I visited a hire firm that rents out small camera drones by the day. Many of their customers have never flown before, so the gear comes back from hard landings every week. They need a two-axis brushless camera gimbal that hangs under the drone and keeps an action camera level. The drone itself does the turning.

**Volume and price:** 1,500 a year, a middle-priced product.

**Camera:** 59 x 41 x 21 mm, 74 to 88 g, centre of mass 12 mm from its back. Customers swap it without tools.

**Movement:** ±45° roll, ±90° pitch about straight ahead, 180°/s on both. Horizon within 1°.

**Mass:** no more than 110 g without the camera.

**Aircraft:**
- The belly has a flat pad, 30 mm square and 3 mm proud. It has four M3 threads in a cross, with opposite holes 16 to 24 mm apart depending on the airframe.
- The skids stand 110 mm apart and reach 120 mm below the pad. The camera must not touch skids or ground at any angle, even with the power off.

**Shock and shake:** it must survive a 10 g landing with the camera on. The propellers shake the airframe at 100 Hz and above, and no more than a tenth of that may reach the camera.

**Power and control:** two to six lithium cells through a two-pin RCY plug, at most 4 W in steady use at 12 V. The receiver plugs onto 2.54 mm pins, one channel per axis.

**Weather:** dry days, -10 to 40 °C, dusty fields.

**Repair:** counter staff with hand tools must be able to replace what a landing breaks.

The maker is a small machining and circuit-board shop. It has no coil-winding machine and no budget for large moulds, and everything is put together by hand.

The designer's answer:

## What the camera and the landings ask

The 88 g camera weighs 8.6 N in a 10 g landing. With the pitch motor and holder, about 125 g hangs ahead of the roll bearings, or 12.3 N. Those two loads size the structure.

The motors mainly fight imbalance and inertia. The parts that roll have about 90 kg mm² with the camera on. Reaching 180°/s in 0.05 s takes 63 rad/s² x 90 kg mm² = 5.7 mN m. I allow 3 mN m more for imbalance, so each motor needs about 9 mN m.

## One arm, with the motor as counterweight

Pitch and roll axes cross, so the camera turns close to its own middle. Its back lies 11 mm behind the pitch axis, which puts its centre of mass 1 mm ahead of it.

A fork holding the camera at both ends would relieve the pitch bearings. It would also need a second arm and bearing, kept in line after every hard landing, and it would close off the camera's free end. I use one arm. The camera sits 9.9 mm off the roll axis, opposite the pitch motor: 88 g x 9.9 mm is 8.5 mN m, and the 1.2 g that its end stop adds makes 0.5 more. The motor and arm nearly cancel both.

## The corner that sets the post

The camera's far end reaches 39.4 mm from the roll axis when it rests against its stop, 1.5 mm clear of its foot. Its corner swings at √(20.5² + 11²) = 23.3 mm round the pitch axis. At 45° roll that corner comes (39.4 + 23.3) x 0.707 = 44.3 mm towards the frame. The frame's face is 46.5 mm away, and the receiver pins' solder tails stand 0.8 mm proud of it. That leaves 1.4 mm; a post 2 mm shorter would hit.

With the power off the camera can swing past 45°, and its corner then reaches √(39.4² + 23.3²) = 45.8 mm from the roll axis. The nearest solder tail is 46.4 mm away. A camera free to slide 3 mm from the foot would reach 47.1 mm and hit, and at 2 mm only 0.2 mm would be left, so the stop holds it at 1.5 mm. The stop itself ends 41.8 mm out and swings at 17.4 mm round the pitch axis: 45.3 mm at most.

Sideways, only the strap centres the camera. At 1.4 mm off centre its corner reaches √(39.4² + 21.9² + 11²) = 46.4 mm and touches a tail with the power off; at 2.3 mm off it touches at 45° roll too. Before release the post and the wires along it must be made 2 mm longer. The nearest tail is then 48.3 mm away, and a camera 4 mm off centre reaches 47.7 mm.

## The board is the frame

The suspended frame could be an aluminium plate with the electronics on it. At 1.5 mm thick and this outline it would add about 9 g, most of the mass margin. Instead, the 54 x 54 x 1.6 mm FR4 controller board carries the roll post itself. The price is that landing loads pass through the electronics. Whether the board stands them has to be tested.

## Soft enough for the propellers

Four silicone dampers on a 44.5 mm square join the board to an airframe plate. Each is a 0.7 mm shell of about 0.56 N/mm. The 180 g they carry, camera included, sags 1.77 N / 2.24 N/mm = 0.8 mm and bounces at 18 Hz. At 100 Hz, 1/((100/18)² - 1) = 3% gets through, damping ignored.

The airframe plate is 1.5 mm aluminium 5052, laser cut. Its four slots take M3 screws 15 to 25 mm apart. The damper flanges stand 1.7 mm above it, beside the aircraft's pad.

Nothing else keeps gimbal and camera from falling on someone, and that need is missed. It takes a slack cord from post to airframe plate, which the model doesn't have. Its way past the board's edge and clear of the wires has to be worked out, with a clasp that opens by hand for mounting and a length that leaves the dampers free. Before release the cord must be added and its catch tested.

## Direct drive, gripped by the rotor

Gears would add backlash right at the horizon, so both joints are direct drive. Each motor has a bought 22 x 4 mm stator with 100 turns a tooth, which also avoids winding. At about 45 mN m per ampere, 0.35 A gives 16 mN m steadily against the 9 needed, and a boost to 0.67 A starts at 30 mN m and fades within 2 s.

Bolting the links to the motor caps would put 4 mm of arm beyond each 15 mm motor. Instead, each link's ring grips the rotor round its middle. A collar on the steel flux ring stops on a shoulder in the link, so a pull on the camera ends on metal. Adhesive keeps the collar from turning or backing out.

Two MR84 bearings sit in each stator, 5.6 mm between centres. The roll pair is worst: 12.3 N x (43.2/5.6 + 0.5) = 101 N on one bearing. I estimate a static margin of 1.4, still to be tested. A wave washer preloads them with 3 N, and a brass shim picked from 11 thicknesses takes up the stack's scatter.

## Threads in aluminium, holes in laminate

Pieces that need threads in their edges are aluminium 6061-T6: post and arm 4 mm thick, camera plate 3 mm. They are milled from sheet and tapped in a jig. The post bends under 12.3 N x 44.5 mm = 547 N mm. Across its windows 9 mm of metal is left, so the stress is 547/(9 x 4²/6) = 23 MPa.

Roll plate, camera foot and camera stop need only through holes. They are 2.4 mm FR4, drilled and routed like bare boards, and so is the 1.6 mm lens plate.

An 18 mm hook-and-loop strap holds the camera, with the lens plate as its buckle. The stop is screwed to the free end of the camera plate. It covers 18 x 5 mm of the camera's 41 x 21 mm end and leaves the rest open.

The stop, its screws and the millimetre of plate that reaches it put 1.2 g x 11.4 mm = 14 g mm behind the pitch axis. The camera plate gives that back: its window is 13.2 mm wide where 10.4 would do, and its strap slots are 45.5 mm long where 41.5 would do. That takes out another 1.2 g x 12.5 mm = 15 g mm. Beside them 7.2 mm of metal is left. In a 10 g landing it bends under 8.6 N x 23.5 mm = 202 N mm, so the stress is 202/(7.2 x 3²/6) = 19 MPa.

## Wires that turn with the joints

The motion sensor sits behind the camera plate, so it measures the camera itself. Its four wires run through the pitch motor's hollow shaft, and the roll motor's leads through their own. The pitch leads loop outside: 68 mm of wire for a longest way of 57 mm. Ties on arm and post hold the bundle, and epoxy in each stator's notch keeps pulls off the winding.

## What 1,500 a year allows

Motor parts are turned from bar or tube, with some milling, which needs no dies. The damper has the only mould, and it is small. Stators, magnets, bearings, circlips, plugs and screws are bought.

## Assembly and repair

Each motor is built first. One goes into the post, already screwed to the board, and the other into the arm. The camera holder, roll plate and arm are screwed on, the wires threaded and tied, the dampers and airframe plate hooked in, and the strap threaded last.

To mount the gimbal, the user unhooks the airframe plate, screws it to the pad and hooks the dampers back. Dampers, airframe plate and camera holder come off by hand or with M2 screws. The roll plate also needs its motor's leads drawn back out of the shaft. A motor is bonded into its link, so the two are replaced together.

## Check against the brief

- **Camera size and mass:** met only if the camera sits centred on its plate; the 2 mm longer post that would give it room sideways is still to be made. Foot and stop stand 60.5 mm apart, so the 59 mm camera can't sit more than 1.5 mm from the foot, and it clears the tails by 1.4 mm at the worst working angle. Pushed against the foot instead, it clears them by more and shifts the balance by 88 g x 1.5 mm = 1.3 mN m, and a 74 g camera shifts it by 14 g x 9.9 mm = 1.4 mN m more. With the 9 above that makes 11.7 of the roll motor's 16 mN m.
- **Tool-free swap:** met, by the strap.
- **±45° and ±90°:** met with the camera less than 2.3 mm off centre; the longer post must widen that. There are no stops; firmware sets the limits. Unpowered, the joints can turn on until the wires pull, so each needs a stop.
- **180°/s:** met on torque, at most 11.7 of 16 mN m. On two cells the full boost would need √3 x 0.67 A x 7 ohm = 8.1 V, so part of it is lost.
- **Horizon within 1°:** to be tested.
- **110 g:** met, 99 g as drawn. The longer post adds about 0.5 g, and the cord and both joints' stops must fit in the rest.
- **M3 pattern and pad:** met: slots for 15 to 25 mm where 16 to 24 is asked, and 1.7 mm flanges beside a 3 mm pad.
- **Skids and ground:** met at rest. The camera's corner stays within 45.8 mm of the roll axis: 92 mm wide of 110, and 102 mm below the pad of 120, with sag. In a 10 g landing the dampers stretch about 17.7 N / 2.24 N/mm = 7.9 mm and the frame tilts. Clearance isn't shown there, so the cord must also limit that drop. Unpowered, it can swing past 45°, where 0.6 mm is left to the solder tails if it sits centred; 1.4 mm off centre it touches them.
- **10 g landing:** to be tested. The short bearing span, the board and the dampers' grip in their holes are the weak spots. A catch for the gimbal, should the dampers let go, is missed.
- **A tenth of the shake:** 3% by calculation up and down, to be tested, as are sideways shake and rocking.
- **Cells and plugs:** met: 5 to 28 V covers the cells' 6 to 25.2 V, with an RCY plug and four 2.54 mm pins.
- **4 W:** met, 0.24 A x 12 V = 2.9 W.
- **Temperature and dust:** to be tested. Only the bearings are shielded; the motors' running gaps are open.
- **Repair with hand tools:** met for dampers, airframe plate and camera holder; the roll plate also means rethreading leads. Missed for a lone motor, and a cracked board means new electronics. Spares come ready-wired, which makes them dearer: post with roll motor and roll plate, arm with pitch motor and sensor wires, board with power leads. Counter staff must try a swap with each before release.
- **Price:** not costed. Parts, and the hours by hand for 1,500 a year, have to be worked out before release.

design.py (build123d, millimetres) builds the pieces and their assembly, and ends with product, the parts list, where each made piece names the folder of its shop programs. Its other words: bodies: what moves as one, the first standing still; joins: how the copies of a body hold; joints: a tree, each at 0 in the pose drawn; flexible: thin and springy; cables: drawn only; order: each copy with the way it comes from, and how far; show: about six seconds of the product at work; part_of: the larger machine; in_place: wound, tied or threaded where it sits; yearly: how many are made in a year; spec: the ratings, loads, sizes and flows of such a product; drives: what moves each axis; tools: tool points with their payload; tolerances: datums, sizes and fits that matter, by piece. Part 1 of 2:

FILE: design.py
import math
from itertools import permutations

from build123d import *


# Suspension
DAMPER_PITCH = 44.5
DAMPER_D, DAMPER_FLANGE_D, DAMPER_NECK_D, DAMPER_BORE = 9.4, 8.8, 6, 3.4
DAMPER_FLANGE, DAMPER_GAP = 1.7, 6.2
# Silicone of 40 Shore A: each damper gives 0.56 N/mm, so gimbal and camera hang 0.8 mm low and bounce at 18 Hz.
DAMPER_WALL, DAMPER_ROUND = 0.7, 1.2  # the barrel is a thin shell
FRAME_HALF_X, FRAME_HALF_Y, LOBE_R = 25.5, 26, 4.8  # outline of the board and the airframe plate
NOTCH_Y, NOTCH_FLOOR, NOTCH_MOUTH = 17, 8.4, 32
AIRFRAME_T, BOARD_T = 1.5, 1.6
MOUNT_SLOT_W, MOUNT_SLOT_L, MOUNT_SLOT_R = 3.2, 8, 10  # M3 screws of the aircraft, 15 to 25 apart, head and washer up to 3.5 high
AIRFRAME_HOLE = 8
AIRFRAME_RIB, AIRFRAME_RIM, AIRFRAME_SEAT = 7.2, 4.4, 6.7  # what its four windows leave: along the slots, at the edges, round each damper
BOARD_Z = DAMPER_FLANGE + AIRFRAME_T + DAMPER_GAP  # the parts side
BOARD_TOP = BOARD_Z + BOARD_T

# Controller board, seen from its parts side
HEADER_PITCH, HEADER_PIN, HEADER_RISE, HEADER_REACH, HEADER_TAIL = 2.54, 0.64, 3.8, 7.4, 2.4
HEADER_AT = (-22, 12)
OUTPUT_X, OUTPUT_Y = 18.3, {"roll": 11.8, "pitch": -10.3}  # three-hole motor outputs
PIN_HOLE, POWER_HOLE = 1, 1.2
POWER_PADS = [(-13.7, 21.6), (-7.7, 17)]  # plus, minus
SOCKET_AT = {**{name: (14.5, y) for name, y in OUTPUT_Y.items()}, "sensor": (20, 0.8)}  # mouths of the harness sockets, clear of the aircraft's screws
SH_PITCH, SH_DEPTH, SH_HEIGHT, SH_WALL, SH_NOSE, SH_GRIP, SH_PINCH = 1, 4.25, 2.9, 0.5, 3, 2, 0.04  # JST SH, friction lock

# Axes
ROLL_Z = 57.5
ROLL_MOTOR_X = 15  # mounting face of the roll stator
PITCH_X = -22
PITCH_MOTOR_H = 23.5  # mounting face of the pitch stator, from the roll axis
ROLL_LEAN, PITCH_TURN = 8, 21
ROLL_TRAVEL, PITCH_TRAVEL = 45, 90
LEVEL, AHEAD = ROLL_LEAN - 90, PITCH_TURN - 90

# Screws, all set with medium threadlocker
M2, M2_CLEAR, M2_CORE, M2_PITCH = 2, 2.2, 1.6, 0.4
PAN_D, PAN_H, SUNK_D = 4, 1.6, 4.48
SCREW_L, SENSOR_SCREW_L = 6, 4
EDGE_TAP, EDGE_DRILL = 4.4, 5.6  # blind holes in the edge of the camera plate
ARM_TAP, ARM_DRILL = 4.2, 4.8  # they stop short of the arm's windows
POST_TAP, POST_DRILL = 5.4, 6.6

# Motor 2204: z runs from the stator's mounting face to the rotor's cap
MOTOR_D, MOTOR_L, BOND = 28, 15, 0.06  # BOND: play of a bonded seat
CAN_D, BASE_D = MOTOR_D - BOND, 27.7
COLLAR_SEAT_D, COLLAR_Z, COLLAR_L = 28.6, 7.5, 2  # the flux ring's collar stops on a shoulder inside the link's ring
COLLAR_D = COLLAR_SEAT_D - BOND
BASE_T, RING_Z, CAP_Z = 3.6, 4, 12.3
BASE_PCD, CAP_PCD = 13, 12
LEAD_NOTCH_W, LEAD_NOTCH_DEPTH, LEAD_NOTCH_R = 10, 2.2, 9
DISH_IN, DISH_OUT, DISH_Z = 17, 26, 1.4
CLIP_ROOM_D, TUBE_D, TUBE_SHOULDER_D, TUBE_TOP = 8.8, 10, 10.8, 10.5
BEARING_BORE, BEARING_D, BEARING_W, BEARING_LAND, BEARING_SHOULDER_D = 4, 8, 3, 5.2, 7  # MR84ZZ
BALL_D, BALL_PCD = 1.2, 6
BEARING_Z, BEARING_PRESS = (1.9, TUBE_TOP - BEARING_W), 0.01
SEAT_D = BEARING_D - BEARING_PRESS  # N7: still tight when the stator is 100 K warm
STATOR_D, STACK_Z, STACK_L, TEETH = 22, 6, 4, 12
YOKE_D, TOOTH_W, TOOTH_R, SHOE_T, SLOT_MOUTH, SLOT_CORNER = 12.4, 1.6, 9.9, 0.7, 1.4, 0.3
COIL_IN, COIL_OUT, COIL_THIN, COIL_THICK = 6.5, 9.6, 0.9, 1.55
COAT, COAT_IN, COAT_OUT = 0.15, 11.2, 21.6  # epoxy on the teeth and in the slots
TAIL_D, TAIL_R, TAIL_Z, TAIL_PITCH, LEAD_Z = 1, 10, 0.7, 1.3, 1.2  # where the leads are soldered to the three phases, in the lead notch
POTTING_D, POTTING_H = 25.8, 3
RING_BORE, POLES, MAGNET_T, MAGNET_L, MAGNET_ARC = 26, 14, 1.6, 5, 18
CAP_WEB, CAP_RECESS_D, HUB_D, HUB_LAND_H = 1.8, 24, 9, 0.5
SPIGOT_D, COMB_H, COMB_GAP = RING_BORE + 0.04, 1, 4.15  # pressed into the flux ring; its teeth space the magnets
SHAFT_BORE, SHAFT_HEAD_D, SHAFT_HEAD_H, SHAFT_PRESS = 2.4, 4.6, 0.5, 0.014  # H6/p5, ground to reamed
SHAFT_Z, SHAFT_SEAT_Z, SHAFT_CHAMFER, CAP_BORE, CAP_LEAD_IN = 0, 13.9, 0.2, 4.8, 0.1
CLIP_Z, CLIP_T, CLIP_GROOVE_D, CLIP_GROOVE_W = 0.6, 0.4, 3.8, 0.5  # DIN 471 4 x 0.4
WAVE_T, WAVE_H, WAVE_FREE = 0.1, 0.15, 0.22  # the wave washer preloads both bearings with 3 N, and springs back when a pull lays it flat
SHIM_T, SHIM_BORE, SHIM_D = BEARING_Z[0] - WAVE_H - CLIP_Z - CLIP_T, 4.1, 5.4  # its seat on the circlip
SHIM_STEP, SHIM_GRADES = 0.04, 11  # each motor gets the shim with which a pull moves its stator 0.03 to 0.07
JOURNAL_D = BEARING_BORE - 0.006  # g5: it slides through both inner rings
LINER_BORE, LINER_FLARE = 2, 0.4  # PTFE sleeve in the shaft
CAP_TURN = 15  # where the pitch cap's holes stand

# Post and arm
ARM_T, EYE_D, STEM_W, EDGE_BREAK, LINK_CHAMFER = 4, 31, 21, 0.3, 0.2
RIB_W, WINDOW_W = 4.5, 6
POST_X, POST_H = 20.5, ROLL_Z - BOARD_TOP
POST_FOOT_W, POST_FOOT_H, POST_KNEE_W, POST_KNEE_H, POST_STEM_H = 26, 8.8, 23.2, 10.3, 13
POST_WINDOW, POST_SCREW_PITCH = (17, 32.5), 18
ARM_H, ARM_END_W, ARM_END_L, ARM_FLARE, ARM_WINDOW, ARM_SCREW_PITCH = 30.4, 24, 3, 3.5, (15, 29.5), 16
POST_SHOULDER, ARM_SHOULDER = ROLL_MOTOR_X + COLLAR_Z - POST_X, PITCH_MOTOR_H + COLLAR_Z - ARM_H  # from the face towards the stator

# Glass-epoxy plates on the stators
PAD_D, PAD_T, PAD_HOLE = 25, 2.4, 6
ARM_L = ROLL_MOTOR_X - PAD_T - PITCH_X
ROLL_STEM_W, ROLL_FLARE_H, ROLL_END_H = 19.5, 22, 26.5
ROLL_WINDOW_W, ROLL_WINDOW_FROM, ROLL_WINDOW_TO = 11.5, 9, 27
FOOT_W, FOOT_SCREW_PITCH, FOOT_MARGIN, WIRE_SLOT_W = 20, 11, 4, 2.6

# Camera holder
CAMERA_Y = 11  # the face on which the camera's back lies, from the pitch axis
PLATE_W, PLATE_T, PLATE_CORNER = 25.4, 3, 5
PLATE_TOP = PITCH_MOTOR_H - PAD_T
# The strap centres an action camera of 59 x 41 x 21 on the plate, where it clears board, header and dampers at every pitch through the whole working roll.
CAMERA_L, CAMERA_CENTRE, CAMERA_KG = 59, 12, 0.088  # its length, and its centre of mass from its back
CAMERA_SLIDE = 1.5  # from the foot, against the stop, where it balances the pitch motor and passes the header by 1.4 mm
PLATE_L = CAMERA_SLIDE + CAMERA_L  # the stop lies on its free end
STOP_W, STOP_LIP, STOP_MARGIN, STOP_CORNER = 18, 5, 3.2, 2  # the lip is what stands before the camera's end
STRAP_SLOT_W, STRAP_SLOT_X, STRAP_SLOT_FROM, STRAP_SLOT_TO = 2.5, 10, 7.5, 53  # from the plate's top edge
PLATE_WINDOW_W, PLATE_WINDOW_FROM, PLATE_WINDOW_TO = 13.2, 7.5, 55  # wide enough to offset the stop's weight about the pitch axis
SENSOR_W, SENSOR_L, SENSOR_T, SENSOR_H = 24, 10.5, 1.2, 15.8
SENSOR_SCREW_PITCH, SENSOR_SCREW_UP = 18.6, 2.5
FOOT_L = CAMERA_Y + PLATE_T / 2 + FOOT_MARGIN  # it roofs the sensor board
SENSOR_SOCKET_AT = (-2.6, 0.7)  # middle of its mouth
LENS_D, LENS_L, LENS_W, LENS_T = 23, 33.4, 23.2, 1.6
LENS_BROW_W, LENS_BROW_L, LENS_BROW_ROOT = 26.2, 18.6, 21.4
LENS_SLOT_X, LENS_SLOT_W, LENS_SLOT_L = 13.5, 1.8, 18.8
STRAP_W, STRAP_T = 18, 0.8

# Harness
TIE_W, TIE_T, TIE_BUNDLE, TIE_HEAD = 2.5, 0.7, 2.4, (3.4, 2.8, 2.8)
ARM_TIE_X, POST_TIE_Z = 1.2, 33.5
MOTOR_WIRE, SENSOR_WIRE, POWER_WIRE, POWER_CORE, LAY = 0.8, 0.55, 2.1, 1.1, 12
SENSOR_LAY = 55  # behind the post the sensor wires turn into the order of their plug
RCY_PITCH, RCY_SHROUD, RCY_BODY = 2.5, (8.5, 6.9, 3.8), (8.5, 6.4, 3.2)  # JST RCY
PLUG_AT, PLUG_TURN = (-62.8, -78.5), 17

ON_Z = (Align.CENTER, Align.CENTER, Align.MIN)


def pair(pitch):
    return (-pitch / 2, pitch / 2)


def row(count, pitch):
    return [(k - (count - 1) / 2) * pitch for k in range(count)]


def bolt_circle(pcd, start=45):
    return [(pcd / 2 * math.cos(math.radians(a)), pcd / 2 * math.sin(math.radians(a))) for a in range(start, 360, 90)]


def both_sides(half):
    """A closed outline from its half above the x axis."""
    return [(x, -y) for x, y in half] + half[::-1]


def corners_at(sketch, radius):
    return [v for v in sketch.vertices() if abs(math.hypot(v.X, v.Y) - radius) < 1e-4 and abs(v.Y) > 1]


DAMPERS = [(x, y) for y in pair(DAMPER_PITCH) for x in pair(DAMPER_PITCH)]
POST_SCREWS = [(POST_X + ARM_T / 2, y) for y in pair(POST_SCREW_PITCH)]


# ---------------------------------------------------------------- suspension

def frame_outline():
    with BuildSketch() as outline:
        Rectangle(2 * FRAME_HALF_X, 2 * FRAME_HALF_Y - 4 * LOBE_R)
        Rectangle(DAMPER_PITCH, 2 * FRAME_HALF_Y)
        Rectangle(2 * FRAME_HALF_X, DAMPER_PITCH)
        with Locations(*DAMPERS):
            Circle(LOBE_R)
        notch = [(-NOTCH_FLOOR / 2, NOTCH_Y), (NOTCH_FLOOR / 2, NOTCH_Y), (NOTCH_MOUTH / 2, FRAME_HALF_Y), (-NOTCH_MOUTH / 2, FRAME_HALF_Y)]
        with PolarLocations(0, 2):
            Polygon(*notch, align=None, mode=Mode.SUBTRACT)
        blends = [v for v in outline.vertices() if abs(v.Y) <= FRAME_HALF_Y + 1e-4 and abs(v.X) <= FRAME_HALF_X + 1e-4]
        fillet(blends, 1.5)
    return outline.sketch


def airframe_window():
    """The window towards the damper at +x, +y."""
    slant = math.degrees(math.atan2(FRAME_HALF_Y - NOTCH_Y, (NOTCH_MOUTH - NOTCH_FLOOR) / 2))
    width, beyond = FRAME_HALF_X - AIRFRAME_RIM - AIRFRAME_RIB / 2, (Align.CENTER, Align.MIN)
    with BuildSketch() as window:
        with Locations((AIRFRAME_RIB / 2, AIRFRAME_RIB / 2)):
            Rectangle(width, FRAME_HALF_Y, align=Align.MIN)
        with Locations(Location((NOTCH_FLOOR / 2, NOTCH_Y), slant) * Pos(0, -AIRFRAME_RIM), Location(DAMPERS[-1], -45) * Pos(0, -AIRFRAME_SEAT)):
            Rectangle(2 * DAMPER_PITCH, DAMPER_PITCH, align=beyond, mode=Mode.SUBTRACT)
        fillet(window.vertices(), 1.5)
    return window.sketch


def make_airframe_plate():
    """The user unhooks it from the dampers to screw it to the aircraft."""
    with BuildSketch() as windows:
        add(airframe_window())
        mirror(about=Plane.YZ)
        mirror(about=Plane.XZ)
    with BuildPart() as plate:
        with BuildSketch():
            add(frame_outline())
            add(windows.sketch, mode=Mode.SUBTRACT)
            with Locations(*DAMPERS):
                Circle(DAMPER_NECK_D / 2, mode=Mode.SUBTRACT)
            with PolarLocations(MOUNT_SLOT_R, 4):
                SlotOverall(MOUNT_SLOT_L, MOUNT_SLOT_W, mode=Mode.SUBTRACT)
            Circle(AIRFRAME_HOLE / 2, mode=Mode.SUBTRACT)
        extrude(amount=AIRFRAME_T)
    return plate.part


def damper_hollow():
    with BuildPart() as hollow:
        with Locations((0, 0, BOARD_Z - DAMPER_GAP / 2)):
            Cylinder(DAMPER_D / 2 - DAMPER_WALL, DAMPER_GAP - 2 * DAMPER_WALL)
        fillet(hollow.edges().filter_by(GeomType.CIRCLE), DAMPER_ROUND - DAMPER_WALL)
        Cylinder(DAMPER_BORE / 2, BOARD_TOP + DAMPER_FLANGE, align=ON_Z)
        fillet([e for e in hollow.edges().filter_by(GeomType.CIRCLE).sort_by(Axis.Z)[1:-1] if abs(e.radius - DAMPER_BORE / 2) < 1e-4], DAMPER_ROUND - DAMPER_WALL)
    return hollow.part


def damper_body():
    with BuildPart() as body:
        Cylinder(DAMPER_NECK_D / 2, BOARD_TOP + DAMPER_FLANGE, align=ON_Z)
        with Locations((0, 0, 0), (0, 0, BOARD_TOP)):
            Cylinder(DAMPER_FLANGE_D / 2, DAMPER_FLANGE, align=ON_Z)
        with Locations((0, 0, BOARD_Z - DAMPER_GAP)):
            Cylinder(DAMPER_D / 2, DAMPER_GAP, align=ON_Z)
        rims = body.edges().filter_by(GeomType.CIRCLE)
        fillet([e for e in rims if abs(e.radius - DAMPER_D / 2) < 1e-4], DAMPER_ROUND)
        ends = body.edges().filter_by(GeomType.CIRCLE).sort_by(Axis.Z)
        fillet([ends[0], ends[-1]], 0.9)
    return body.part


def make_damper():
    with BuildPart() as damper:
        add(damper_body())
        add(damper_hollow(), mode=Mode.SUBTRACT)
    return damper.part


def make_controller_board():
    with BuildPart() as board:
        with BuildSketch():
            add(frame_outline())
            with Locations(*DAMPERS):
                Circle(DAMPER_NECK_D / 2, mode=Mode.SUBTRACT)
            with Locations(*POST_SCREWS):
                Circle(M2_CLEAR / 2, mode=Mode.SUBTRACT)
            with Locations(*[(HEADER_AT[0], HEADER_AT[1] + y) for y in row(4, HEADER_PITCH)],
                           *[(OUTPUT_X, mid + y) for mid in OUTPUT_Y.values() for y in row(3, HEADER_PITCH)]):
                Circle(PIN_HOLE / 2, mode=Mode.SUBTRACT)
            with Locations(*POWER_PADS):
                Circle(POWER_HOLE / 2, mode=Mode.SUBTRACT)
        extrude(amount=BOARD_T)
    return board.part


# ---------------------------------------------------------------- links

def eye_outline(half):
    """A motor ring at the origin, on a stem along +x."""
    with BuildSketch() as outline:
        Circle(EYE_D / 2)
        Polygon(*both_sides([(0, STEM_W / 2), *half]), align=None)
        fillet(corners_at(outline, EYE_D / 2), 2.5)
    return outline.sketch


def eye_windows(start, end):
    with BuildSketch() as windows:
        with Locations(*[((start + end) / 2, y) for y in pair(RIB_W + WINDOW_W)]):
            SlotOverall(end - start, WINDOW_W)
    return windows.sketch


def post_outline():
    return eye_outline([(POST_H - POST_STEM_H, STEM_W / 2), (POST_H - POST_KNEE_H, POST_KNEE_W / 2),
                        (POST_H - POST_FOOT_H, POST_FOOT_W / 2), (POST_H, POST_FOOT_W / 2)])


def arm_outline():
    return eye_outline([(ARM_L - ARM_END_L - ARM_FLARE, STEM_W / 2), (ARM_L - ARM_END_L, ARM_END_W / 2), (ARM_L, ARM_END_W / 2)])


def edge_hole(tap, drill):
    """A blind M2 hole that enters at the origin and runs along -z."""
    with BuildPart() as hole:
        with BuildSketch(Plane.XZ):
            point = M2_CORE / 2 / math.tan(math.radians(70))
            Polygon((0, 0), (0, -drill - point), (M2_CORE / 2, -drill), (M2_CORE / 2, -tap), (M2 / 2, -tap), (M2 / 2, 0), align=None)
        revolve(axis=Axis.Z)
    return hole.part


def eye_link(outline, length, window, shoulder, screw_pitch, tap, drill):
    with BuildPart() as link:
        extrude(outline, amount=ARM_T, dir=(0, 0, 1))
        extrude(eye_windows(*window), amount=ARM_T, mode=Mode.SUBTRACT)
        chamfer(link.faces().sort_by(Axis.Z)[-1].edges(), LINK_CHAMFER)
        with Locations((0, 0, ARM_T)):
            CounterBoreHole(MOTOR_D / 2, COLLAR_SEAT_D / 2, ARM_T - shoulder)
        chamfer([e for e in link.edges().group_by(Axis.Z)[-1].filter_by(GeomType.CIRCLE) if abs(e.radius - COLLAR_SEAT_D / 2) < 1e-4], EDGE_BREAK)
        with Locations(*[Location((length, y, ARM_T / 2), (0, 90, 0)) for y in pair(screw_pitch)]):
            add(edge_hole(tap, drill), mode=Mode.SUBTRACT)
    return link.part


def make_roll_post():
    return eye_link(post_outline(), POST_H, POST_WINDOW, POST_SHOULDER, POST_SCREW_PITCH, POST_TAP, POST_DRILL)


def make_pitch_arm():
    return eye_link(arm_outline(), ARM_L, ARM_WINDOW, ARM_SHOULDER, ARM_SCREW_PITCH, ARM_TAP, ARM_DRILL)


def pad_outline(half):
    """A round pad for a stator at the origin, on a stem along +x."""
    with BuildSketch() as outline:
        Circle(PAD_D / 2)
        Polygon(*both_sides(half), align=None)
        fillet(corners_at(outline, PAD_D / 2), 2)
    return outline.sketch


def roll_plate_outline():
    return pad_outline([(0, ROLL_STEM_W / 2), (ROLL_FLARE_H, ROLL_STEM_W / 2), (ROLL_END_H, ARM_END_W / 2), (ARM_H + ARM_T, ARM_END_W / 2)])


def roll_plate_window():
    with BuildSketch() as window:
        with Locations(((ROLL_WINDOW_FROM + ROLL_WINDOW_TO) / 2, 0)):
            RectangleRounded(ROLL_WINDOW_TO - ROLL_WINDOW_FROM, ROLL_WINDOW_W, 3)
    return window.sketch


CORNER_SCREWS = [(ARM_H + ARM_T / 2, y) for y in pair(ARM_SCREW_PITCH)]
FOOT_SCREWS = [(CAMERA_Y + PLATE_T / 2, y) for y in pair(FOOT_SCREW_PITCH)]


def make_roll_plate():
    with BuildPart() as plate:
        with BuildSketch():
            add(roll_plate_outline())
            add(roll_plate_window(), mode=Mode.SUBTRACT)
            Circle(PAD_HOLE / 2, mode=Mode.SUBTRACT)
            with Locations(*bolt_circle(BASE_PCD), *CORNER_SCREWS):
                Circle(M2_CLEAR / 2, mode=Mode.SUBTRACT)
        extrude(amount=PAD_T)
    return plate.part


def foot_outline():
    with BuildSketch() as outline:
        add(pad_outline([(0, FOOT_W / 2), (FOOT_L, FOOT_W / 2)]))
        Circle(PAD_HOLE / 2, mode=Mode.SUBTRACT)
        Rectangle(FOOT_L, WIRE_SLOT_W, align=(Align.MIN, Align.CENTER), mode=Mode.SUBTRACT)  # way of the sensor wires
        fillet(corners_at(outline, PAD_HOLE / 2) + outline.vertices().group_by(Axis.X)[-1], 0.8)
    return outline.sketch


def make_camera_foot():
    with BuildPart() as foot:
        extrude(foot_outline(), amount=PAD_T, dir=(0, 0, 1))
        # All heads are sunk: the stator lies on one face, and the camera's end may touch the other
        with Locations(*[(x, y, PAD_T) for x, y in FOOT_SCREWS], *[Location((x, y, 0), (180, 0, 0)) for x, y in bolt_circle(BASE_PCD)]):
            CounterSinkHole(M2_CLEAR / 2, SUNK_D / 2, counter_sink_angle=90)
    return foot.part


def camera_plate_outline():
    with BuildSketch() as outline:
        Rectangle(PLATE_L, PLATE_W, align=(Align.MIN, Align.CENTER))
        fillet(outline.vertices().group_by(Axis.X)[-1], PLATE_CORNER)
    return outline.sketch


def camera_plate_slots():
    with BuildSketch() as slots:
        with Locations(*[((STRAP_SLOT_FROM + STRAP_SLOT_TO) / 2, y) for y in pair(2 * STRAP_SLOT_X)]):
            SlotOverall(STRAP_SLOT_TO - STRAP_SLOT_FROM, STRAP_SLOT_W)
        with Locations(((PLATE_WINDOW_FROM + PLATE_WINDOW_TO) / 2, 0)):
            SlotOverall(PLATE_WINDOW_TO - PLATE_WINDOW_FROM, PLATE_WINDOW_W)
        with Locations((PLATE_WINDOW_FROM, 0)):  # square towards the motor
            RectangleRounded(PLATE_WINDOW_W, PLATE_WINDOW_W, 2.5, align=(Align.MIN, Align.CENTER))
    return slots.sketch


SENSOR_SCREWS = [(x, SENSOR_SCREW_UP) for x in pair(SENSOR_SCREW_PITCH)]
SENSOR_TAPS = [(PLATE_TOP - SENSOR_H - up, across) for across, up in SENSOR_SCREWS]


def make_camera_plate():
    with BuildPart() as plate:
        with BuildSketch():
            add(camera_plate_outline())
            add(camera_plate_slots(), mode=Mode.SUBTRACT)
            with Locations(*SENSOR_TAPS):
                Circle(M2 / 2, mode=Mode.SUBTRACT)
        extrude(amount=PLATE_T)
        chamfer(plate.faces().sort_by(Axis.Z)[-1].outer_wire().edges(), LINK_CHAMFER)
        with Locations(*[Location((x, y, PLATE_T / 2), (0, turn, 0)) for x, turn in ((0, -90), (PLATE_L, 90)) for y in pair(FOOT_SCREW_PITCH)]):
            add(edge_hole(EDGE_TAP, EDGE_DRILL), mode=Mode.SUBTRACT)
    return plate.part


def make_camera_stop():
    """It keeps the camera from sliding off its foot; x runs towards the camera, from the line of the screws."""
    with BuildPart() as stop:
        with BuildSketch():
            with Locations((-STOP_MARGIN, 0)):
                RectangleRounded(STOP_MARGIN + PLATE_T / 2 + STOP_LIP, STOP_W, STOP_CORNER, align=(Align.MIN, Align.CENTER))
        extrude(amount=PAD_T)
        with Locations(*[(0, y, PAD_T) for y in pair(FOOT_SCREW_PITCH)]):
            CounterSinkHole(M2_CLEAR / 2, SUNK_D / 2, counter_sink_angle=90)
    return stop.part


def make_sensor_board():
    with BuildPart() as board:
        with BuildSketch():
            RectangleRounded(SENSOR_W, SENSOR_L, 1)
            with Locations(*SENSOR_SCREWS):
                Circle(M2_CLEAR / 2, mode=Mode.SUBTRACT)
        extrude(amount=SENSOR_T)
    return board.part


def lens_plate_outline():
    with BuildSketch() as outline:
        RectangleRounded(LENS_L, LENS_W, 1)
        Polygon(*both_sides([(-LENS_BROW_ROOT / 2, LENS_W / 2), (-LENS_BROW_L / 2, LENS_BROW_W / 2),
                             (LENS_BROW_L / 2, LENS_BROW_W / 2), (LENS_BROW_ROOT / 2, LENS_W / 2)]), align=None)
    return outline.sketch


def make_lens_plate():
    with BuildPart() as plate:
        with BuildSketch():
            add(lens_plate_outline())
            Circle(LENS_D / 2, mode=Mode.SUBTRACT)
            with Locations(*[(x, 0) for x in pair(2 * LENS_SLOT_X)]):
                RectangleRounded(LENS_SLOT_W, LENS_SLOT_L, 0.6, mode=Mode.SUBTRACT)
        extrude(amount=LENS_T)
    return plate.part


# ---------------------------------------------------------------- motor

def turned(*profile):
    """A ring about z from (diameter, z) corners."""
    with BuildPart() as ring:
        with BuildSketch(Plane.XZ):
            with BuildLine():
                Polyline(*[(d / 2, z) for d, z in profile], close=True)
            make_face()
        revolve(axis=Axis.Z)
    return ring.part


def lead_notch():
    with BuildSketch() as notch:
        with Locations((LEAD_NOTCH_R, 0)):
            RectangleRounded(MOTOR_D / 2, LEAD_NOTCH_W, 2, align=(Align.MIN, Align.CENTER))
    return notch.sketch


def make_stator_base():
    c, low, high = EDGE_BREAK, BEARING_Z[0], BEARING_Z[1]
    tube = TUBE_D - BOND
    with BuildPart() as base:
        add(turned((CLIP_ROOM_D, 0), (BASE_D - 2 * c, 0), (BASE_D, c), (BASE_D, BASE_T), (TUBE_SHOULDER_D, BASE_T), (TUBE_SHOULDER_D, STACK_Z),
                   (tube, STACK_Z), (tube, TUBE_TOP - c), (tube - 2 * c, TUBE_TOP), (SEAT_D + 2 * c, TUBE_TOP), (SEAT_D, TUBE_TOP - c),
                   (SEAT_D, high), (BEARING_SHOULDER_D, high), (BEARING_SHOULDER_D, low + BEARING_W), (SEAT_D, low + BEARING_W),
                   (SEAT_D, low), (CLIP_ROOM_D, low - (CLIP_ROOM_D - SEAT_D) / 2)))
        with BuildSketch(Plane.XY.offset(DISH_Z)):  # room for the phase ends
            Circle(DISH_OUT / 2)
            Circle(DISH_IN / 2, mode=Mode.SUBTRACT)
        extrude(amount=BASE_T, mode=Mode.SUBTRACT)
        extrude(lead_notch(), amount=LEAD_NOTCH_DEPTH, mode=Mode.SUBTRACT)
        with Locations(*bolt_circle(BASE_PCD)):
            Cylinder(M2 / 2, BASE_T, align=ON_Z, mode=Mode.SUBTRACT)
    return base.part


def stator_slot():
    """Corners of the slot between two teeth, about +x."""
    half = math.pi / TEETH
    flank = lambda r: (r * math.cos(half) + TOOTH_W / 2 * math.sin(half), r * math.sin(half) - TOOTH_W / 2 * math.cos(half))
    return both_sides([flank(YOKE_D / 2), flank(TOOTH_R), (STATOR_D / 2 - SHOE_T, SLOT_MOUTH / 2), (STATOR_D / 2 + 0.4, SLOT_MOUTH / 2)])


def core_outline():
    with BuildSketch() as outline:
        Circle(STATOR_D / 2)
        with PolarLocations(0, TEETH, start_angle=180 / TEETH):
            Polygon(*stator_slot(), align=None, mode=Mode.SUBTRACT)
        fillet([v for v in outline.vertices() if math.hypot(v.X, v.Y) < STATOR_D / 2 - 0.1], SLOT_CORNER)
    return outline.sketch


def make_stator_core():
    """The interlocked laminations of the wound stator."""
    with BuildPart() as core:
        with BuildSketch(Plane.XY.offset(STACK_Z)):
            add(core_outline())
            Circle(TUBE_D / 2, mode=Mode.SUBTRACT)
        extrude(amount=STACK_L)
    return core.part


def make_slot_insulation():
    with BuildPart() as coat:
        with BuildSketch(Plane.XY.offset(STACK_Z - COAT)):
            add(core_outline())
            offset(amount=COAT)
            Circle(COAT_OUT / 2, mode=Mode.INTERSECT)
            Circle(COAT_IN / 2, mode=Mode.SUBTRACT)
        extrude(amount=STACK_L + 2 * COAT)
        add(make_stator_core(), mode=Mode.SUBTRACT)
    return coat.part


def make_winding():
    """Twelve coils of 100 turns, their crossovers and the three phase ends."""
    mid = STACK_Z + STACK_L / 2
    with BuildPart() as coil:
        for r, build in ((COIL_IN, COIL_THIN), (COIL_OUT, COIL_THICK)):
            with BuildSketch(Plane.YZ.offset(r)):
                with Locations((0, mid)):
                    RectangleRounded(TOOTH_W + 2 * build, STACK_L + 2 * build, build + 0.2)
        loft(ruled=True)
        with Locations((COIL_IN, 0, mid)):
            Box(STATOR_D, TOOTH_W + 2 * COAT, STACK_L + 2 * COAT, mode=Mode.SUBTRACT)
    under = STACK_Z - COIL_THICK
    with BuildPart() as winding:
        with PolarLocations(0, TEETH):
            add(coil.part)
        add(turned((2 * COIL_OUT - 2.4, under - 0.3), (2 * COIL_OUT - 0.8, under - 0.3), (2 * COIL_OUT - 0.8, under + 0.5), (2 * COIL_OUT - 2.4, under + 0.5)))
        with Locations(*[(TAIL_R, y, TAIL_Z) for y in row(3, TAIL_PITCH)]):
            Cylinder(TAIL_D / 2, under - TAIL_Z, align=ON_Z)
        with Locations(*[(TAIL_R, y, under - 0.2) for y in row(3, TAIL_PITCH)]):
            Box(2, 0.6, 0.3, align=(Align.MAX, Align.CENTER, Align.CENTER))
    return winding.part


def make_lead_potting():
    """It fills the notch round the solder joints, so that a pull on the leads ends in the stator base."""
    with BuildPart() as potting:
        extrude(lead_notch(), amount=POTTING_H)
        Cylinder(POTTING_D / 2, POTTING_H, align=ON_Z, mode=Mode.INTERSECT)
        with Locations(*[(TAIL_R, y, TAIL_Z) for y in row(3, TAIL_PITCH)]):
            Cylinder(TAIL_D / 2, POTTING_H, align=ON_Z, mode=Mode.SUBTRACT)
        with Locations(*[Location((TAIL_R, y, LEAD_Z), (0, 90, 0)) for y in row(3, TAIL_PITCH)]):
            Cylinder(MOTOR_WIRE / 2, LEAD_NOTCH_W, align=ON_Z, mode=Mode.SUBTRACT)
    return potting.part


def make_rotor_cap():
    c, web, comb = EDGE_BREAK, MOTOR_L - CAP_WEB, TUBE_TOP - COMB_H
    with BuildPart() as cap:
        add(turned((CAP_BORE, MOTOR_L), (CAP_BORE, SHAFT_SEAT_Z), (BEARING_BORE + 2 * CAP_LEAD_IN, SHAFT_SEAT_Z), (BEARING_BORE, SHAFT_SEAT_Z - CAP_LEAD_IN),
                   (BEARING_BORE, TUBE_TOP), (BEARING_LAND, TUBE_TOP), (BEARING_LAND, TUBE_TOP + HUB_LAND_H), (HUB_D, TUBE_TOP + HUB_LAND_H), (HUB_D, web),
                   (CAP_RECESS_D, web), (CAP_RECESS_D, comb), (SPIGOT_D - 2 * c, comb), (SPIGOT_D, comb + c), (SPIGOT_D, CAP_Z),
                   (CAN_D - c, CAP_Z), (CAN_D, CAP_Z + c / 2), (CAN_D, MOTOR_L - c), (CAN_D - 2 * c, MOTOR_L)))
        with BuildSketch(Plane.XY.offset(comb)):  # a seat for each magnet
            with PolarLocations(RING_BORE / 2, POLES):
                Rectangle(3 * MAGNET_T, COMB_GAP)
        extrude(amount=COMB_H, mode=Mode.SUBTRACT)
        with Locations(*[(x, y, web) for x, y in bolt_circle(CAP_PCD, 0)]):
            Cylinder(M2 / 2, CAP_WEB, align=ON_Z, mode=Mode.SUBTRACT)
    return cap.part


def make_flux_ring():
    with BuildPart() as ring:
        with BuildSketch(Plane.XY.offset(RING_Z)):
            Circle(CAN_D / 2)
            Circle(RING_BORE / 2, mode=Mode.SUBTRACT)
        extrude(amount=CAP_Z - RING_Z)
        chamfer(ring.edges().filter_by(GeomType.CIRCLE), EDGE_BREAK / 2)
        with BuildSketch(Plane.XY.offset(COLLAR_Z)):
            Circle(COLLAR_D / 2)
            Circle(RING_BORE / 2, mode=Mode.SUBTRACT)
        extrude(amount=COLLAR_L)
    return ring.part


def make_magnet():
    with BuildPart() as magnet:
        with BuildSketch(Plane.XZ.rotated((0, 0, -MAGNET_ARC / 2))):
            with Locations(((RING_BORE - BOND) / 2, TUBE_TOP)):
                Rectangle(MAGNET_T, MAGNET_L, align=(Align.MAX, Align.MAX))
        revolve(axis=Axis.Z, revolution_arc=MAGNET_ARC)
    return magnet.part


def make_hollow_shaft():
    c, d, seat, top = SHAFT_CHAMFER, JOURNAL_D, BEARING_BORE + SHAFT_PRESS, SHAFT_SEAT_Z + SHAFT_HEAD_H
    return turned((SHAFT_BORE + 2 * c, SHAFT_Z), (d - 2 * c, SHAFT_Z), (d, SHAFT_Z + c), (d, CLIP_Z), (CLIP_GROOVE_D, CLIP_Z),
                  (CLIP_GROOVE_D, CLIP_Z + CLIP_GROOVE_W), (d, CLIP_Z + CLIP_GROOVE_W), (d, TUBE_TOP), (seat, TUBE_TOP + c),
                  (seat, SHAFT_SEAT_Z), (SHAFT_HEAD_D, SHAFT_SEAT_Z), (SHAFT_HEAD_D, top), (SHAFT_BORE + 2 * c, top),
                  (SHAFT_BORE, top - c), (SHAFT_BORE, SHAFT_Z + c))


def make_shaft_liner():
    """Both ends are flared into the shaft's chamfers, which keeps it in."""
    low, high, f = SHAFT_Z + SHAFT_CHAMFER, SHAFT_SEAT_Z + SHAFT_HEAD_H - SHAFT_CHAMFER, LINER_FLARE
    wall = lambda d: [(d + 2 * f, low - f), (d, low), (d, high), (d + 2 * f, high + f)]
    return turned(*wall(SHAFT_BORE), *wall(LINER_BORE)[::-1])


def make_shim():
    with BuildPart() as shim:
        with BuildSketch():
            Circle(SHIM_D / 2)
            Circle(SHIM_BORE / 2, mode=Mode.SUBTRACT)
        extrude(amount=SHIM_T)
    return shim.part


def make_wave_washer():
    """Three waves, at their working height."""
    rise, turns = (WAVE_H - WAVE_T) / 2, [math.radians(a) for a in range(0, 360, 10)]
    rims = [Edge.make_spline([(d / 2 * math.cos(a), d / 2 * math.sin(a), rise + rise * math.cos(3 * a)) for a in turns], periodic=True) for d in (SHIM_BORE, SHIM_D)]
    with BuildPart() as washer:
        extrude(Face.make_surface_from_curves(*rims), amount=WAVE_T, dir=(0, 0, 1))
    return washer.part


def ball_track(play=0):
    with BuildPart() as track:
        with Locations((0, 0, BEARING_W / 2)):
            Torus(BALL_PCD / 2, BALL_D / 2 + play)
    return track.part


def make_bearing_inner():
    with BuildPart() as ring:
        Cylinder(BEARING_LAND / 2, BEARING_W, align=ON_Z)
        Cylinder(BEARING_BORE / 2, BEARING_W, align=ON_Z, mode=Mode.SUBTRACT)
        add(ball_track(0.02), mode=Mode.SUBTRACT)
    return ring.part


def make_bearing_outer():
    """The outer ring with its two shields and its row of balls."""
    shield, gap, sunk = BEARING_SHOULDER_D - 0.2, BEARING_LAND + 0.3, 0.15
    with BuildPart() as ring:
        add(turned((BEARING_D - 0.2, 0), (BEARING_D, 0.1), (BEARING_D, BEARING_W - 0.1), (BEARING_D - 0.2, BEARING_W), (shield, BEARING_W),
                   (shield, BEARING_W - sunk), (gap, BEARING_W - sunk), (gap, sunk), (shield, sunk), (shield, 0)))
        add(ball_track())
    return ring.part


def make_circlip():
    inner, band, lug, lug_w, gap = CLIP_GROOVE_D / 2, 0.9, 2.2, 1.7, 0.8
    across = (gap + lug_w) / 2
    with BuildPart() as clip:
        with BuildSketch() as flat:
            with Locations((0, 0.2 * band)):
                Circle(inner + 0.8 * band)
            with Locations((-across, -0.6 * inner), (across, -0.6 * inner)):
                Rectangle(lug_w, inner + lug, align=(Align.CENTER, Align.MAX))
            Circle(inner + lug, mode=Mode.INTERSECT)
            Circle(inner, mode=Mode.SUBTRACT)
            Rectangle(gap, inner + 2 * lug, align=(Align.CENTER, Align.MAX), mode=Mode.SUBTRACT)
            fillet(flat.vertices(), 0.15 * band)
            down = math.sqrt((inner + lug - 1) ** 2 - across ** 2)
            with Locations((-across, -down), (across, -down)):
                Circle(0.5, mode=Mode.SUBTRACT)
        extrude(amount=CLIP_T)
    return clip.part


# ---------------------------------------------------------------- screws, plugs and ties

def pan_screw(length):
    with BuildPart() as screw:
        Cylinder(PAN_D / 2, PAN_H, align=ON_Z)
        fillet(screw.edges().sort_by(Axis.Z)[-1], 0.9)
        Cylinder(M2 / 2, length, align=(Align.CENTER, Align.CENTER, Align.MAX))
        chamfer(screw.edges().sort_by(Axis.Z)[0], 0.24)
        with Locations(Pos(0, 0, PAN_H), Pos(0, 0, PAN_H) * Rot(0, 0, 90)):
            Box(2, 0.5, 1.8, mode=Mode.SUBTRACT)
    return screw.part


def make_screw():
    return pan_screw(SCREW_L)


def make_sensor_screw():
    return pan_screw(SENSOR_SCREW_L)


def make_sunk_screw():
    with BuildPart() as screw:
        add(turned((0, 0), (SUNK_D, 0), (M2, (M2 - SUNK_D) / 2), (M2, 0.2 - SCREW_L), (M2_CORE, -SCREW_L), (0, -SCREW_L)))
        with BuildSketch():
            RegularPolygon(0.65, 6, major_radius=False)
        extrude(amount=-0.9, mode=Mode.SUBTRACT)
    return screw.part


def make_header_pin():
    with BuildPart() as pin:
        with Locations((0, 0, -HEADER_TAIL)):
            Box(HEADER_PIN, HEADER_PIN, HEADER_TAIL + HEADER_RISE, align=ON_Z)
        with Locations((HEADER_PIN / 2, 0, HEADER_RISE)):
            Box(HEADER_REACH + HEADER_PIN / 2, HEADER_PIN, HEADER_PIN, align=(Align.MAX, Align.CENTER, Align.CENTER))
        fillet(pin.edges().filter_by(Axis.Y).group_by(Axis.Z)[-1].sort_by(Axis.X)[-1], HEADER_PIN * 0.9)
    return pin.part


def make_header_bar():
    with BuildPart() as bar:
        Box(HEADER_PITCH, 4 * HEADER_PITCH, HEADER_PITCH, align=ON_Z)
        chamfer(bar.edges().filter_by(Axis.Z), 0.4)
        with Locations(*[(0, y) for y in row(4, HEADER_PITCH)]):
            Box(HEADER_PIN, HEADER_PIN, HEADER_PITCH, align=ON_Z, mode=Mode.SUBTRACT)
    return bar.part


def sh_nose(ways, pinch=0):
    """What enters a JST SH socket; its rib is the key."""
    with BuildPart() as nose:
        with Locations((0, 0, SH_HEIGHT / 2)):
            Box(SH_NOSE, (ways + 1) * SH_PITCH + pinch, SH_HEIGHT - 2 * SH_WALL, align=(Align.MAX, Align.CENTER, Align.CENTER))
        with Locations((0, 0, SH_WALL + 0.3)):
            Box(SH_NOSE, (ways + 1) * SH_PITCH + SH_WALL, 0.6, align=(Align.MAX, Align.CENTER, Align.CENTER))
    return nose.part


def sh_socket(ways):
    with BuildPart() as socket:
        Box(SH_DEPTH, (ways + 2) * SH_PITCH, SH_HEIGHT, align=(Align.MAX, Align.CENTER, Align.MIN))
        add(sh_nose(ways), mode=Mode.SUBTRACT)
    return socket.part


def sh_plug(ways):
    with BuildPart() as plug:
        add(sh_nose(ways, SH_PINCH))
        with Locations((0, 0, SH_HEIGHT / 2)):
            Box(SH_GRIP, (ways + 2) * SH_PITCH, SH_HEIGHT - 0.4, align=(Align.MIN, Align.CENTER, Align.CENTER))
        with Locations(*[(SH_GRIP, y, SH_HEIGHT / 2) for y in row(ways, SH_PITCH)]):
            Box(SH_GRIP, 0.85, 0.85, mode=Mode.SUBTRACT)
    return plug.part


def make_motor_socket():
    return sh_socket(3)


def make_motor_plug():
    return sh_plug(3)


def make_sensor_socket():
    return sh_socket(4)


def make_sensor_plug():
    return sh_plug(4)


def make_power_plug():
    """The wires enter at x = 0; the mouth opens towards -x."""
    mid, length = RCY_SHROUD[2] / 2, RCY_BODY[0] + RCY_SHROUD[0]
    with BuildPart() as plug:
        with Locations((0, 0, mid)):
            Box(*RCY_BODY, align=(Align.MAX, Align.CENTER, Align.CENTER))
        with Locations((-RCY_BODY[0], 0, mid)):
            Box(*RCY_SHROUD, align=(Align.MAX, Align.CENTER, Align.CENTER))
        chamfer(plug.edges().filter_by(Axis.X), 0.3)
        with BuildSketch(Plane.YZ.offset(-length)) as mouth:
            with Locations((0, mid)):
                Rectangle(RCY_SHROUD[1] - 1.4, RCY_SHROUD[2] - 1.2)
            chamfer(mouth.vertices().group_by(Axis.Y)[0], 0.7)  # the key
        extrude(amount=RCY_SHROUD[0] - 1, mode=Mode.SUBTRACT)
        with Locations(*[(0, y, mid) for y in pair(RCY_PITCH)]):
            Box(RCY_BODY[0], 2.2, 2.2, mode=Mode.SUBTRACT)
            Box(2 * length, HEADER_PIN, HEADER_PIN, mode=Mode.SUBTRACT)
    return plug.part


def make_power_contact():
    with BuildPart() as contact:
        Box(2, 2, 2, align=(Align.MIN, Align.CENTER, Align.CENTER))
        Box(11, HEADER_PIN, HEADER_PIN, align=(Align.MAX, Align.CENTER, Align.CENTER))
    return contact.part


def cable_tie(side):
    """Drawn round a rib from z = 0 to ARM_T, and the wires that lie on it."""
    with BuildPart() as tie:
        with BuildSketch(Plane.YZ):
            with BuildSketch(Plane.YZ, mode=Mode.PRIVATE) as room:
                Rectangle(RIB_W, ARM_T + TIE_BUNDLE, align=(Align.CENTER, Align.MIN))
                fillet(room.vertices().group_by(Axis.Y)[-1], 1)
            add(offset(room.sketch_local, TIE_T, mode=Mode.PRIVATE))
            add(room.sketch_local, mode=Mode.SUBTRACT)
        extrude(amount=TIE_W / 2, both=True)
        with BuildPart() as head:
            with Locations((0, side * ((RIB_W + TIE_HEAD[1]) / 2 + 0.1), ARM_T + TIE_BUNDLE + TIE_T - TIE_HEAD[2] / 2)):
                Box(*TIE_HEAD)
            fillet(head.edges(), 0.5)
    return tie.part


def make_arm_tie():
    return cable_tie(-1)


def make_post_tie():
    return cable_tie(1)  # its head lies behind the post


# ---------------------------------------------------------------- strap

LENS = Location((1.6, -15.8, -1.8), (22, -8, 35))


def at_lens(x, y):
    return tuple(tuple((LENS * Pos(x, y, z)).position) for z in (STRAP_W / 2, -STRAP_W / 2))


def upright(x, y, h):
    return (x, y, h + STRAP_W / 2), (x, y, h - STRAP_W / 2)


def tape(rungs):
    """A flat tape through pairs of points on its two edges."""
    mids = [(Vector(a) + Vector(b)) / 2 for a, b in rungs]
    run = [0]
    for a, b in zip(mids, mids[1:]):
        run.append(run[-1] + (b - a).length)
    spots = [s / run[-1] for s in run]
    upper, lower = (Edge.make_spline([Vector(r[k]) for r in rungs], parameters=spots).geom_adaptor() for k in (0, 1))
    point = lambda curve, s: Vector(*curve.Value(s).Coord())
    steps, corners = [k / round(run[-1]) for k in range(round(run[-1]) + 1)], []
    for s in steps:
        a, b = point(upper, s), point(lower, s)
        out = [(a - b).cross(point(c, min(s + 1e-4, 1)) - point(c, max(s - 1e-4, 0))).normalized() * STRAP_T / 2 for c in (upper, lower)]
        corners.append([a + out[0], b + out[1], b - out[1], a - out[0]])
    rails = [Edge.make_spline([c[k] for c in corners], parameters=steps) for k in range(4)]
    sides = [Face.make_surface_from_curves(rails[k - 1], rails[k]) for k in range(4)]
    ends = [Face.make_surface_from_curves(Edge.make_line(c[0], c[1]), Edge.make_line(c[3], c[2])) for c in (corners[0], corners[-1])]
    with BuildPart() as band:
        add(Solid(Shell(sides + ends)))
    return band.part


WELD = ((-19, -21, -5.5), (-15.5, -13, -21))  # where hook tape and loop tape meet


def make_loop_tape():
    back = CAMERA_Y + PLATE_T
    return tape([
        ((9.6, -1, 12), (10.8, 3, -5.5)), at_lens(LENS_SLOT_X + 1.2, 5), at_lens(LENS_SLOT_X, 1.8), at_lens(LENS_SLOT_X + 0.1, -0.4),
        at_lens(LENS_SLOT_X + 2, -1.6), at_lens(LENS_SLOT_X + 3.9, -0.3), at_lens(LENS_SLOT_X + 3.7, 3), ((10.6, -1, 12.1), (11.8, 3, -5.4)),
        upright(STRAP_SLOT_X, CAMERA_Y - 1, 1.3), upright(STRAP_SLOT_X, back, 1.1), upright(11, back + 4.5, 1.4), upright(8.5, back + 8.5, 3),
        upright(0, back + 9, 3), upright(-7.5, back + 6, -1), upright(-STRAP_SLOT_X, back, -2.5), upright(-STRAP_SLOT_X, CAMERA_Y - 1, -3.5),
        ((-11.5, -8.5, 2), (-11, -4.5, -15.5)), at_lens(-LENS_SLOT_X, 3), at_lens(-LENS_SLOT_X, -1),
        ((-7.5, -32, -1), (-7, -23, -16.5)), ((-3.5, -39, -5), (-2.5, -28.5, -21)), ((-2, -43.5, -8), (0, -34, -24.5)),
        ((-3.5, -47.5, -11), (0.5, -40, -27.5)), ((-6.5, -49.5, -12.5), (-2, -43, -30)), ((-10.5, -49, -14), (-5.5, -43.5, -31.5)),
        ((-15.5, -46, -14.5), (-9.5, -40.5, -31.5)), ((-18.5, -41, -13.5), (-12.5, -35, -30)), ((-20, -33, -11), (-14.5, -27.5, -28)),
        ((-20, -25.5, -8), (-15.5, -18.5, -24.5)), WELD])


def make_hook_tape():
    return tape([WELD, ((-16.5, -15, -2), (-14.5, -8, -18.5)), ((-14, -8.5, 1), (-13, -3, -16.5)), ((-13.5, 1.5, 4.5), (-13.5, 6, -13.5)),
                 ((-14.5, 13, 7.5), (-14, 15, -11)), ((-12, 19, 8), (-12.5, 19, -10)), ((-7, 22, 9), (-7, 22, -9))])

# ---------------------------------------------------------------- places

BOARD = Location((0, 0, BOARD_TOP), (180, 0, 0))
PARTS = BOARD * Pos(0, 0, BOARD_T)
ROLL_LINK = Location((0, 0, ROLL_Z), (-ROLL_LEAN, 0, 0))
CAMERA_LINK = ROLL_LINK * Location((PITCH_X, 0, 0), (0, 0, -PITCH_TURN))
ALONG_X = Plane((ROLL_MOTOR_X, 0, 0), x_dir=(0, 0, 1), z_dir=(1, 0, 0)).location
ROTORS = [Pos(0, 0, ROLL_Z) * ALONG_X, ROLL_LINK * Location((PITCH_X, 0, PITCH_MOTOR_H), (0, 0, CAP_TURN))]
FOOT = CAMERA_LINK * Location((0, 0, PITCH_MOTOR_H), (0, 0, 90))
STATORS = [ROLL_LINK * ALONG_X, FOOT * Rot(0, 0, 90)]  # the pitch leads' notch keeps to one side of the arm through the whole travel
POST = Plane((POST_X, 0, ROLL_Z), x_dir=(0, 0, -1), z_dir=(1, 0, 0)).location
ARM = ROLL_LINK * Pos(PITCH_X, 0, ARM_H)
PLATE = CAMERA_LINK * Plane((0, CAMERA_Y, PLATE_TOP), x_dir=(0, 0, -1), z_dir=(0, 1, 0)).location
STOP = PLATE * Location((PLATE_L, 0, PLATE_T / 2), (0, 90, 0))
SENSOR = CAMERA_LINK * Plane((0, CAMERA_Y + PLATE_T, SENSOR_H), x_dir=(-1, 0, 0), z_dir=(0, 1, 0)).location
SOCKETS = {name: PARTS * Pos(*mouth) for name, mouth in SOCKET_AT.items()}
SOCKETS["gyro"] = SENSOR * Location((*SENSOR_SOCKET_AT, SENSOR_T), (0, 0, 90))
PLUG = Location((*PLUG_AT, 0), (0, 0, PLUG_TURN))
FLIP = Rot(180, 0, 0)

if __name__ == "__main__":
    damper, screw, sunk_screw, sensor_screw = make_damper(), make_screw(), make_sunk_screw(), make_sensor_screw()
    stator_base, stator_core, slot_insulation, winding = make_stator_base(), make_stator_core(), make_slot_insulation(), make_winding()
    lead_potting, wave_washer = make_lead_potting(), make_wave_washer()
    rotor_cap, flux_ring, magnet, hollow_shaft = make_rotor_cap(), make_flux_ring(), make_magnet(), make_hollow_shaft()
    bearing_inner, bearing_outer, shim, circlip = make_bearing_inner(), make_bearing_outer(), make_shim(), make_circlip()
    motor_socket, motor_plug, sensor_socket, sensor_plug = make_motor_socket(), make_motor_plug(), make_sensor_socket(), make_sensor_plug()
    header_pin, power_contact, shaft_liner = make_header_pin(), make_power_contact(), make_shaft_liner()
    assembly = Compound(children=[
        Pos(0, 0, DAMPER_FLANGE) * make_airframe_plate(),  # Airframe plate-1
        *[Pos(x, y) * damper for x, y in DAMPERS],  # Damper
        BOARD * make_controller_board(),  # Controller board-1
        PARTS * Pos(*HEADER_AT) * make_header_bar(),  # Header bar-1
        *[PARTS * Pos(*HEADER_AT) * Pos(0, y) * header_pin for y in row(4, HEADER_PITCH)],  # Header pin
        *[SOCKETS[name] * motor_socket for name in ("roll", "pitch")],  # Motor socket
        *[SOCKETS[name] * motor_plug for name in ("roll", "pitch")],  # Motor plug
        *[SOCKETS[name] * sensor_socket for name in ("sensor", "gyro")],  # Sensor socket
        *[SOCKETS[name] * sensor_plug for name in ("sensor", "gyro")],  # Sensor plug
        POST * make_roll_post(),  # Roll post-1
        STATORS[0] * Pos(0, 0, -PAD_T) * make_roll_plate(),  # Roll plate-1
        ARM * make_pitch_arm(),  # Pitch arm-1
        FOOT * Pos(0, 0, -PAD_T) * make_camera_foot(),  # Camera foot-1
        PLATE * make_camera_plate(),  # Camera plate-1
        STOP * make_camera_stop(),  # Camera stop-1
        SENSOR * make_sensor_board(),  # Sensor board-1
        *[at * stator_base for at in STATORS],  # Stator base
        *[at * stator_core for at in STATORS],  # Stator core
        *[at * slot_insulation for at in STATORS],  # Slot insulation
        *[at * winding for at in STATORS],  # Winding
        *[at * lead_potting for at in STATORS],  # Lead potting
        *[at * Pos(0, 0, z) * bearing_outer for at in STATORS for z in BEARING_Z],  # Bearing outer ring
        *[at * Pos(0, 0, z) * bearing_inner for at in ROTORS for z in BEARING_Z],  # Bearing inner ring
        *[at * rotor_cap for at in ROTORS],  # Rotor cap
        *[at * flux_ring for at in ROTORS],  # Flux ring
        *[at * Rot(0, 0, k * 360 / POLES) * magnet for at in ROTORS for k in range(POLES)],  # Magnet
        *[at * hollow_shaft for at in ROTORS],  # Hollow shaft
        *[at * Pos(0, 0, BEARING_Z[0] - WAVE_H) * wave_washer for at in ROTORS],  # Wave washer
        *[at * Pos(0, 0, CLIP_Z + CLIP_T) * shim for at in ROTORS],  # Shim
        *[at * Pos(0, 0, CLIP_Z) * circlip for at in ROTORS],  # Circlip
        *[at * shaft_liner for at in ROTORS],  # Shaft liner
        *[STATORS[0] * Pos(x, y, -PAD_T) * FLIP * screw for x, y in bolt_circle(BASE_PCD)],  # Roll motor screw
        *[STATORS[1] * Pos(x, y, -PAD_T) * FLIP * sunk_screw for x, y in bolt_circle(BASE_PCD)],  # Pitch motor screw
        *[STATORS[0] * Pos(x, y) * screw for x, y in CORNER_SCREWS],  # Corner screw
        *[PARTS * Pos(x, y) * screw for x, y in POST_SCREWS],  # Post screw
        *[FOOT * Pos(x, y) * sunk_screw for x, y in FOOT_SCREWS],  # Foot screw
        *[STOP * Pos(0, y, PAD_T) * sunk_screw for y in pair(FOOT_SCREW_PITCH)],  # Stop screw
        *[SENSOR * Pos(x, y, SENSOR_T) * sensor_screw for x, y in SENSOR_SCREWS],  # Sensor screw
        CAMERA_LINK * LENS * Rot(-90, 0, 0) * make_lens_plate(),  # Lens plate-1
        CAMERA_LINK * make_loop_tape(),  # Strap loop tape-1
        CAMERA_LINK * make_hook_tape(),  # Strap hook tape-1
        ARM * Pos(ARM_TIE_X - PITCH_X, 0) * make_arm_tie(),  # Arm tie-1
        POST * Pos(ROLL_Z - POST_TIE_Z, 0) * make_post_tie(),  # Post tie-1
        PLUG * make_power_plug(),  # Power plug-1
        *[PLUG * Pos(-RCY_BODY[0] / 2, y, RCY_SHROUD[2] / 2) * power_contact for y in pair(RCY_PITCH)],  # Power contact
    ])


# ---------------------------------------------------------------- wiring

def spot(frame, *point):
    return [round(v, 2) for v in (frame * Pos(*point)).position]


def way(frame, *vector):
    return [round(v, 4) for v in (frame * Pos(*vector)).position - frame.position]


def smooth(points, start, end, step):
    """(place, heading) along a fair curve through the points."""
    points = [Vector(p) for p in points]
    chords = [b - a for a, b in zip(points, points[1:])]
    headings = [h.normalized() for h in (Vector(start), *[a / a.length ** 2 + b / b.length ** 2 for a, b in zip(chords, chords[1:])], Vector(end))]
    stations = [(points[0], headings[0])]
    for a, chord, u, v in zip(points, chords, headings, headings[1:]):
        u, v, count = u * chord.length, v * chord.length, math.ceil(chord.length / step)
        square, cube = chord * 3 - u * 2 - v, u + v - chord * 2
        for t in (k / count for k in range(1, count + 1)):
            stations.append((a + u * t + square * t ** 2 + cube * t ** 3, (u + square * 2 * t + cube * 3 * t ** 2).normalized()))
    return stations


def strands(body, frame, points, start, end, offsets, lay=math.inf):
    """Wires side by side along one line, twisted once in each lay; offsets are (along y, square to it) at the start."""
    stations, wires, run = smooth(points, start, end, min(lay / 4, 10)), [[] for _ in offsets], 0
    side = Vector(0, 1, 0) if abs(stations[0][1].Y) < 0.8 else Vector(1, 0, 0)
    for (before, _), (place, ahead) in zip(stations[:1] + stations, stations):
        run += (place - before).length
        side = (side - ahead * side.dot(ahead)).normalized()
        for wire, (u, v) in zip(wires, offsets):
            out = (side * u + ahead.cross(side) * v).rotate(Axis((0, 0, 0), ahead), 360 * run / lay)
            wire.append([body, spot(frame, *(place + out)), way(frame, *(ahead + ahead.cross(out) * (2 * math.pi / lay)).normalized())])
    return wires


def fixed(body, frame, points, vector):
    return [[[body, spot(frame, *p), way(frame, *vector)]] for p in points]


def joined(wires, *runs):
    """Runs end to end; each wire goes on as the strand that lies nearest."""
    for run in runs:
        onward = min(permutations(run), key=lambda order: sum(math.dist(a[-1][1], b[0][1]) ** 2 for a, b in zip(wires, order)))
        wires = [a + b for a, b in zip(wires, onward)]
    return wires


def in_plug(body, name, ways, sign):
    return fixed(body, SOCKETS[name], [(SH_GRIP / 2, y, SH_HEIGHT / 2) for y in row(ways, SH_PITCH)], (sign, 0, 0))


def phase_ends(body, stator):
    return joined(*[fixed(body, stator, [(r, y, LEAD_Z) for y in row(3, TAIL_PITCH)], (1, 0, 0)) for r in (TAIL_R + TAIL_D / 2, POTTING_D / 2)])


WORLD, UP, DOWN = Location(), (0, 0, 1), (0, 0, -1)
TRIO = [(0.5 * math.cos(a), 0.5 * math.sin(a)) for a in (math.radians(d) for d in (90, 210, 330))]
QUAD = [(-0.3, -0.3), (-0.3, 0.3), (0.3, 0.3), (0.3, -0.3)]
ON_RIB = ARM_H + ARM_T + 1.2
IN_SLOT = PITCH_MOTOR_H - PAD_T / 2
BEHIND = ROLL_MOTOR_X + MOTOR_L
BY_POST = POST_X + ARM_T + 1.2  # the harness behind the roll motor and the post
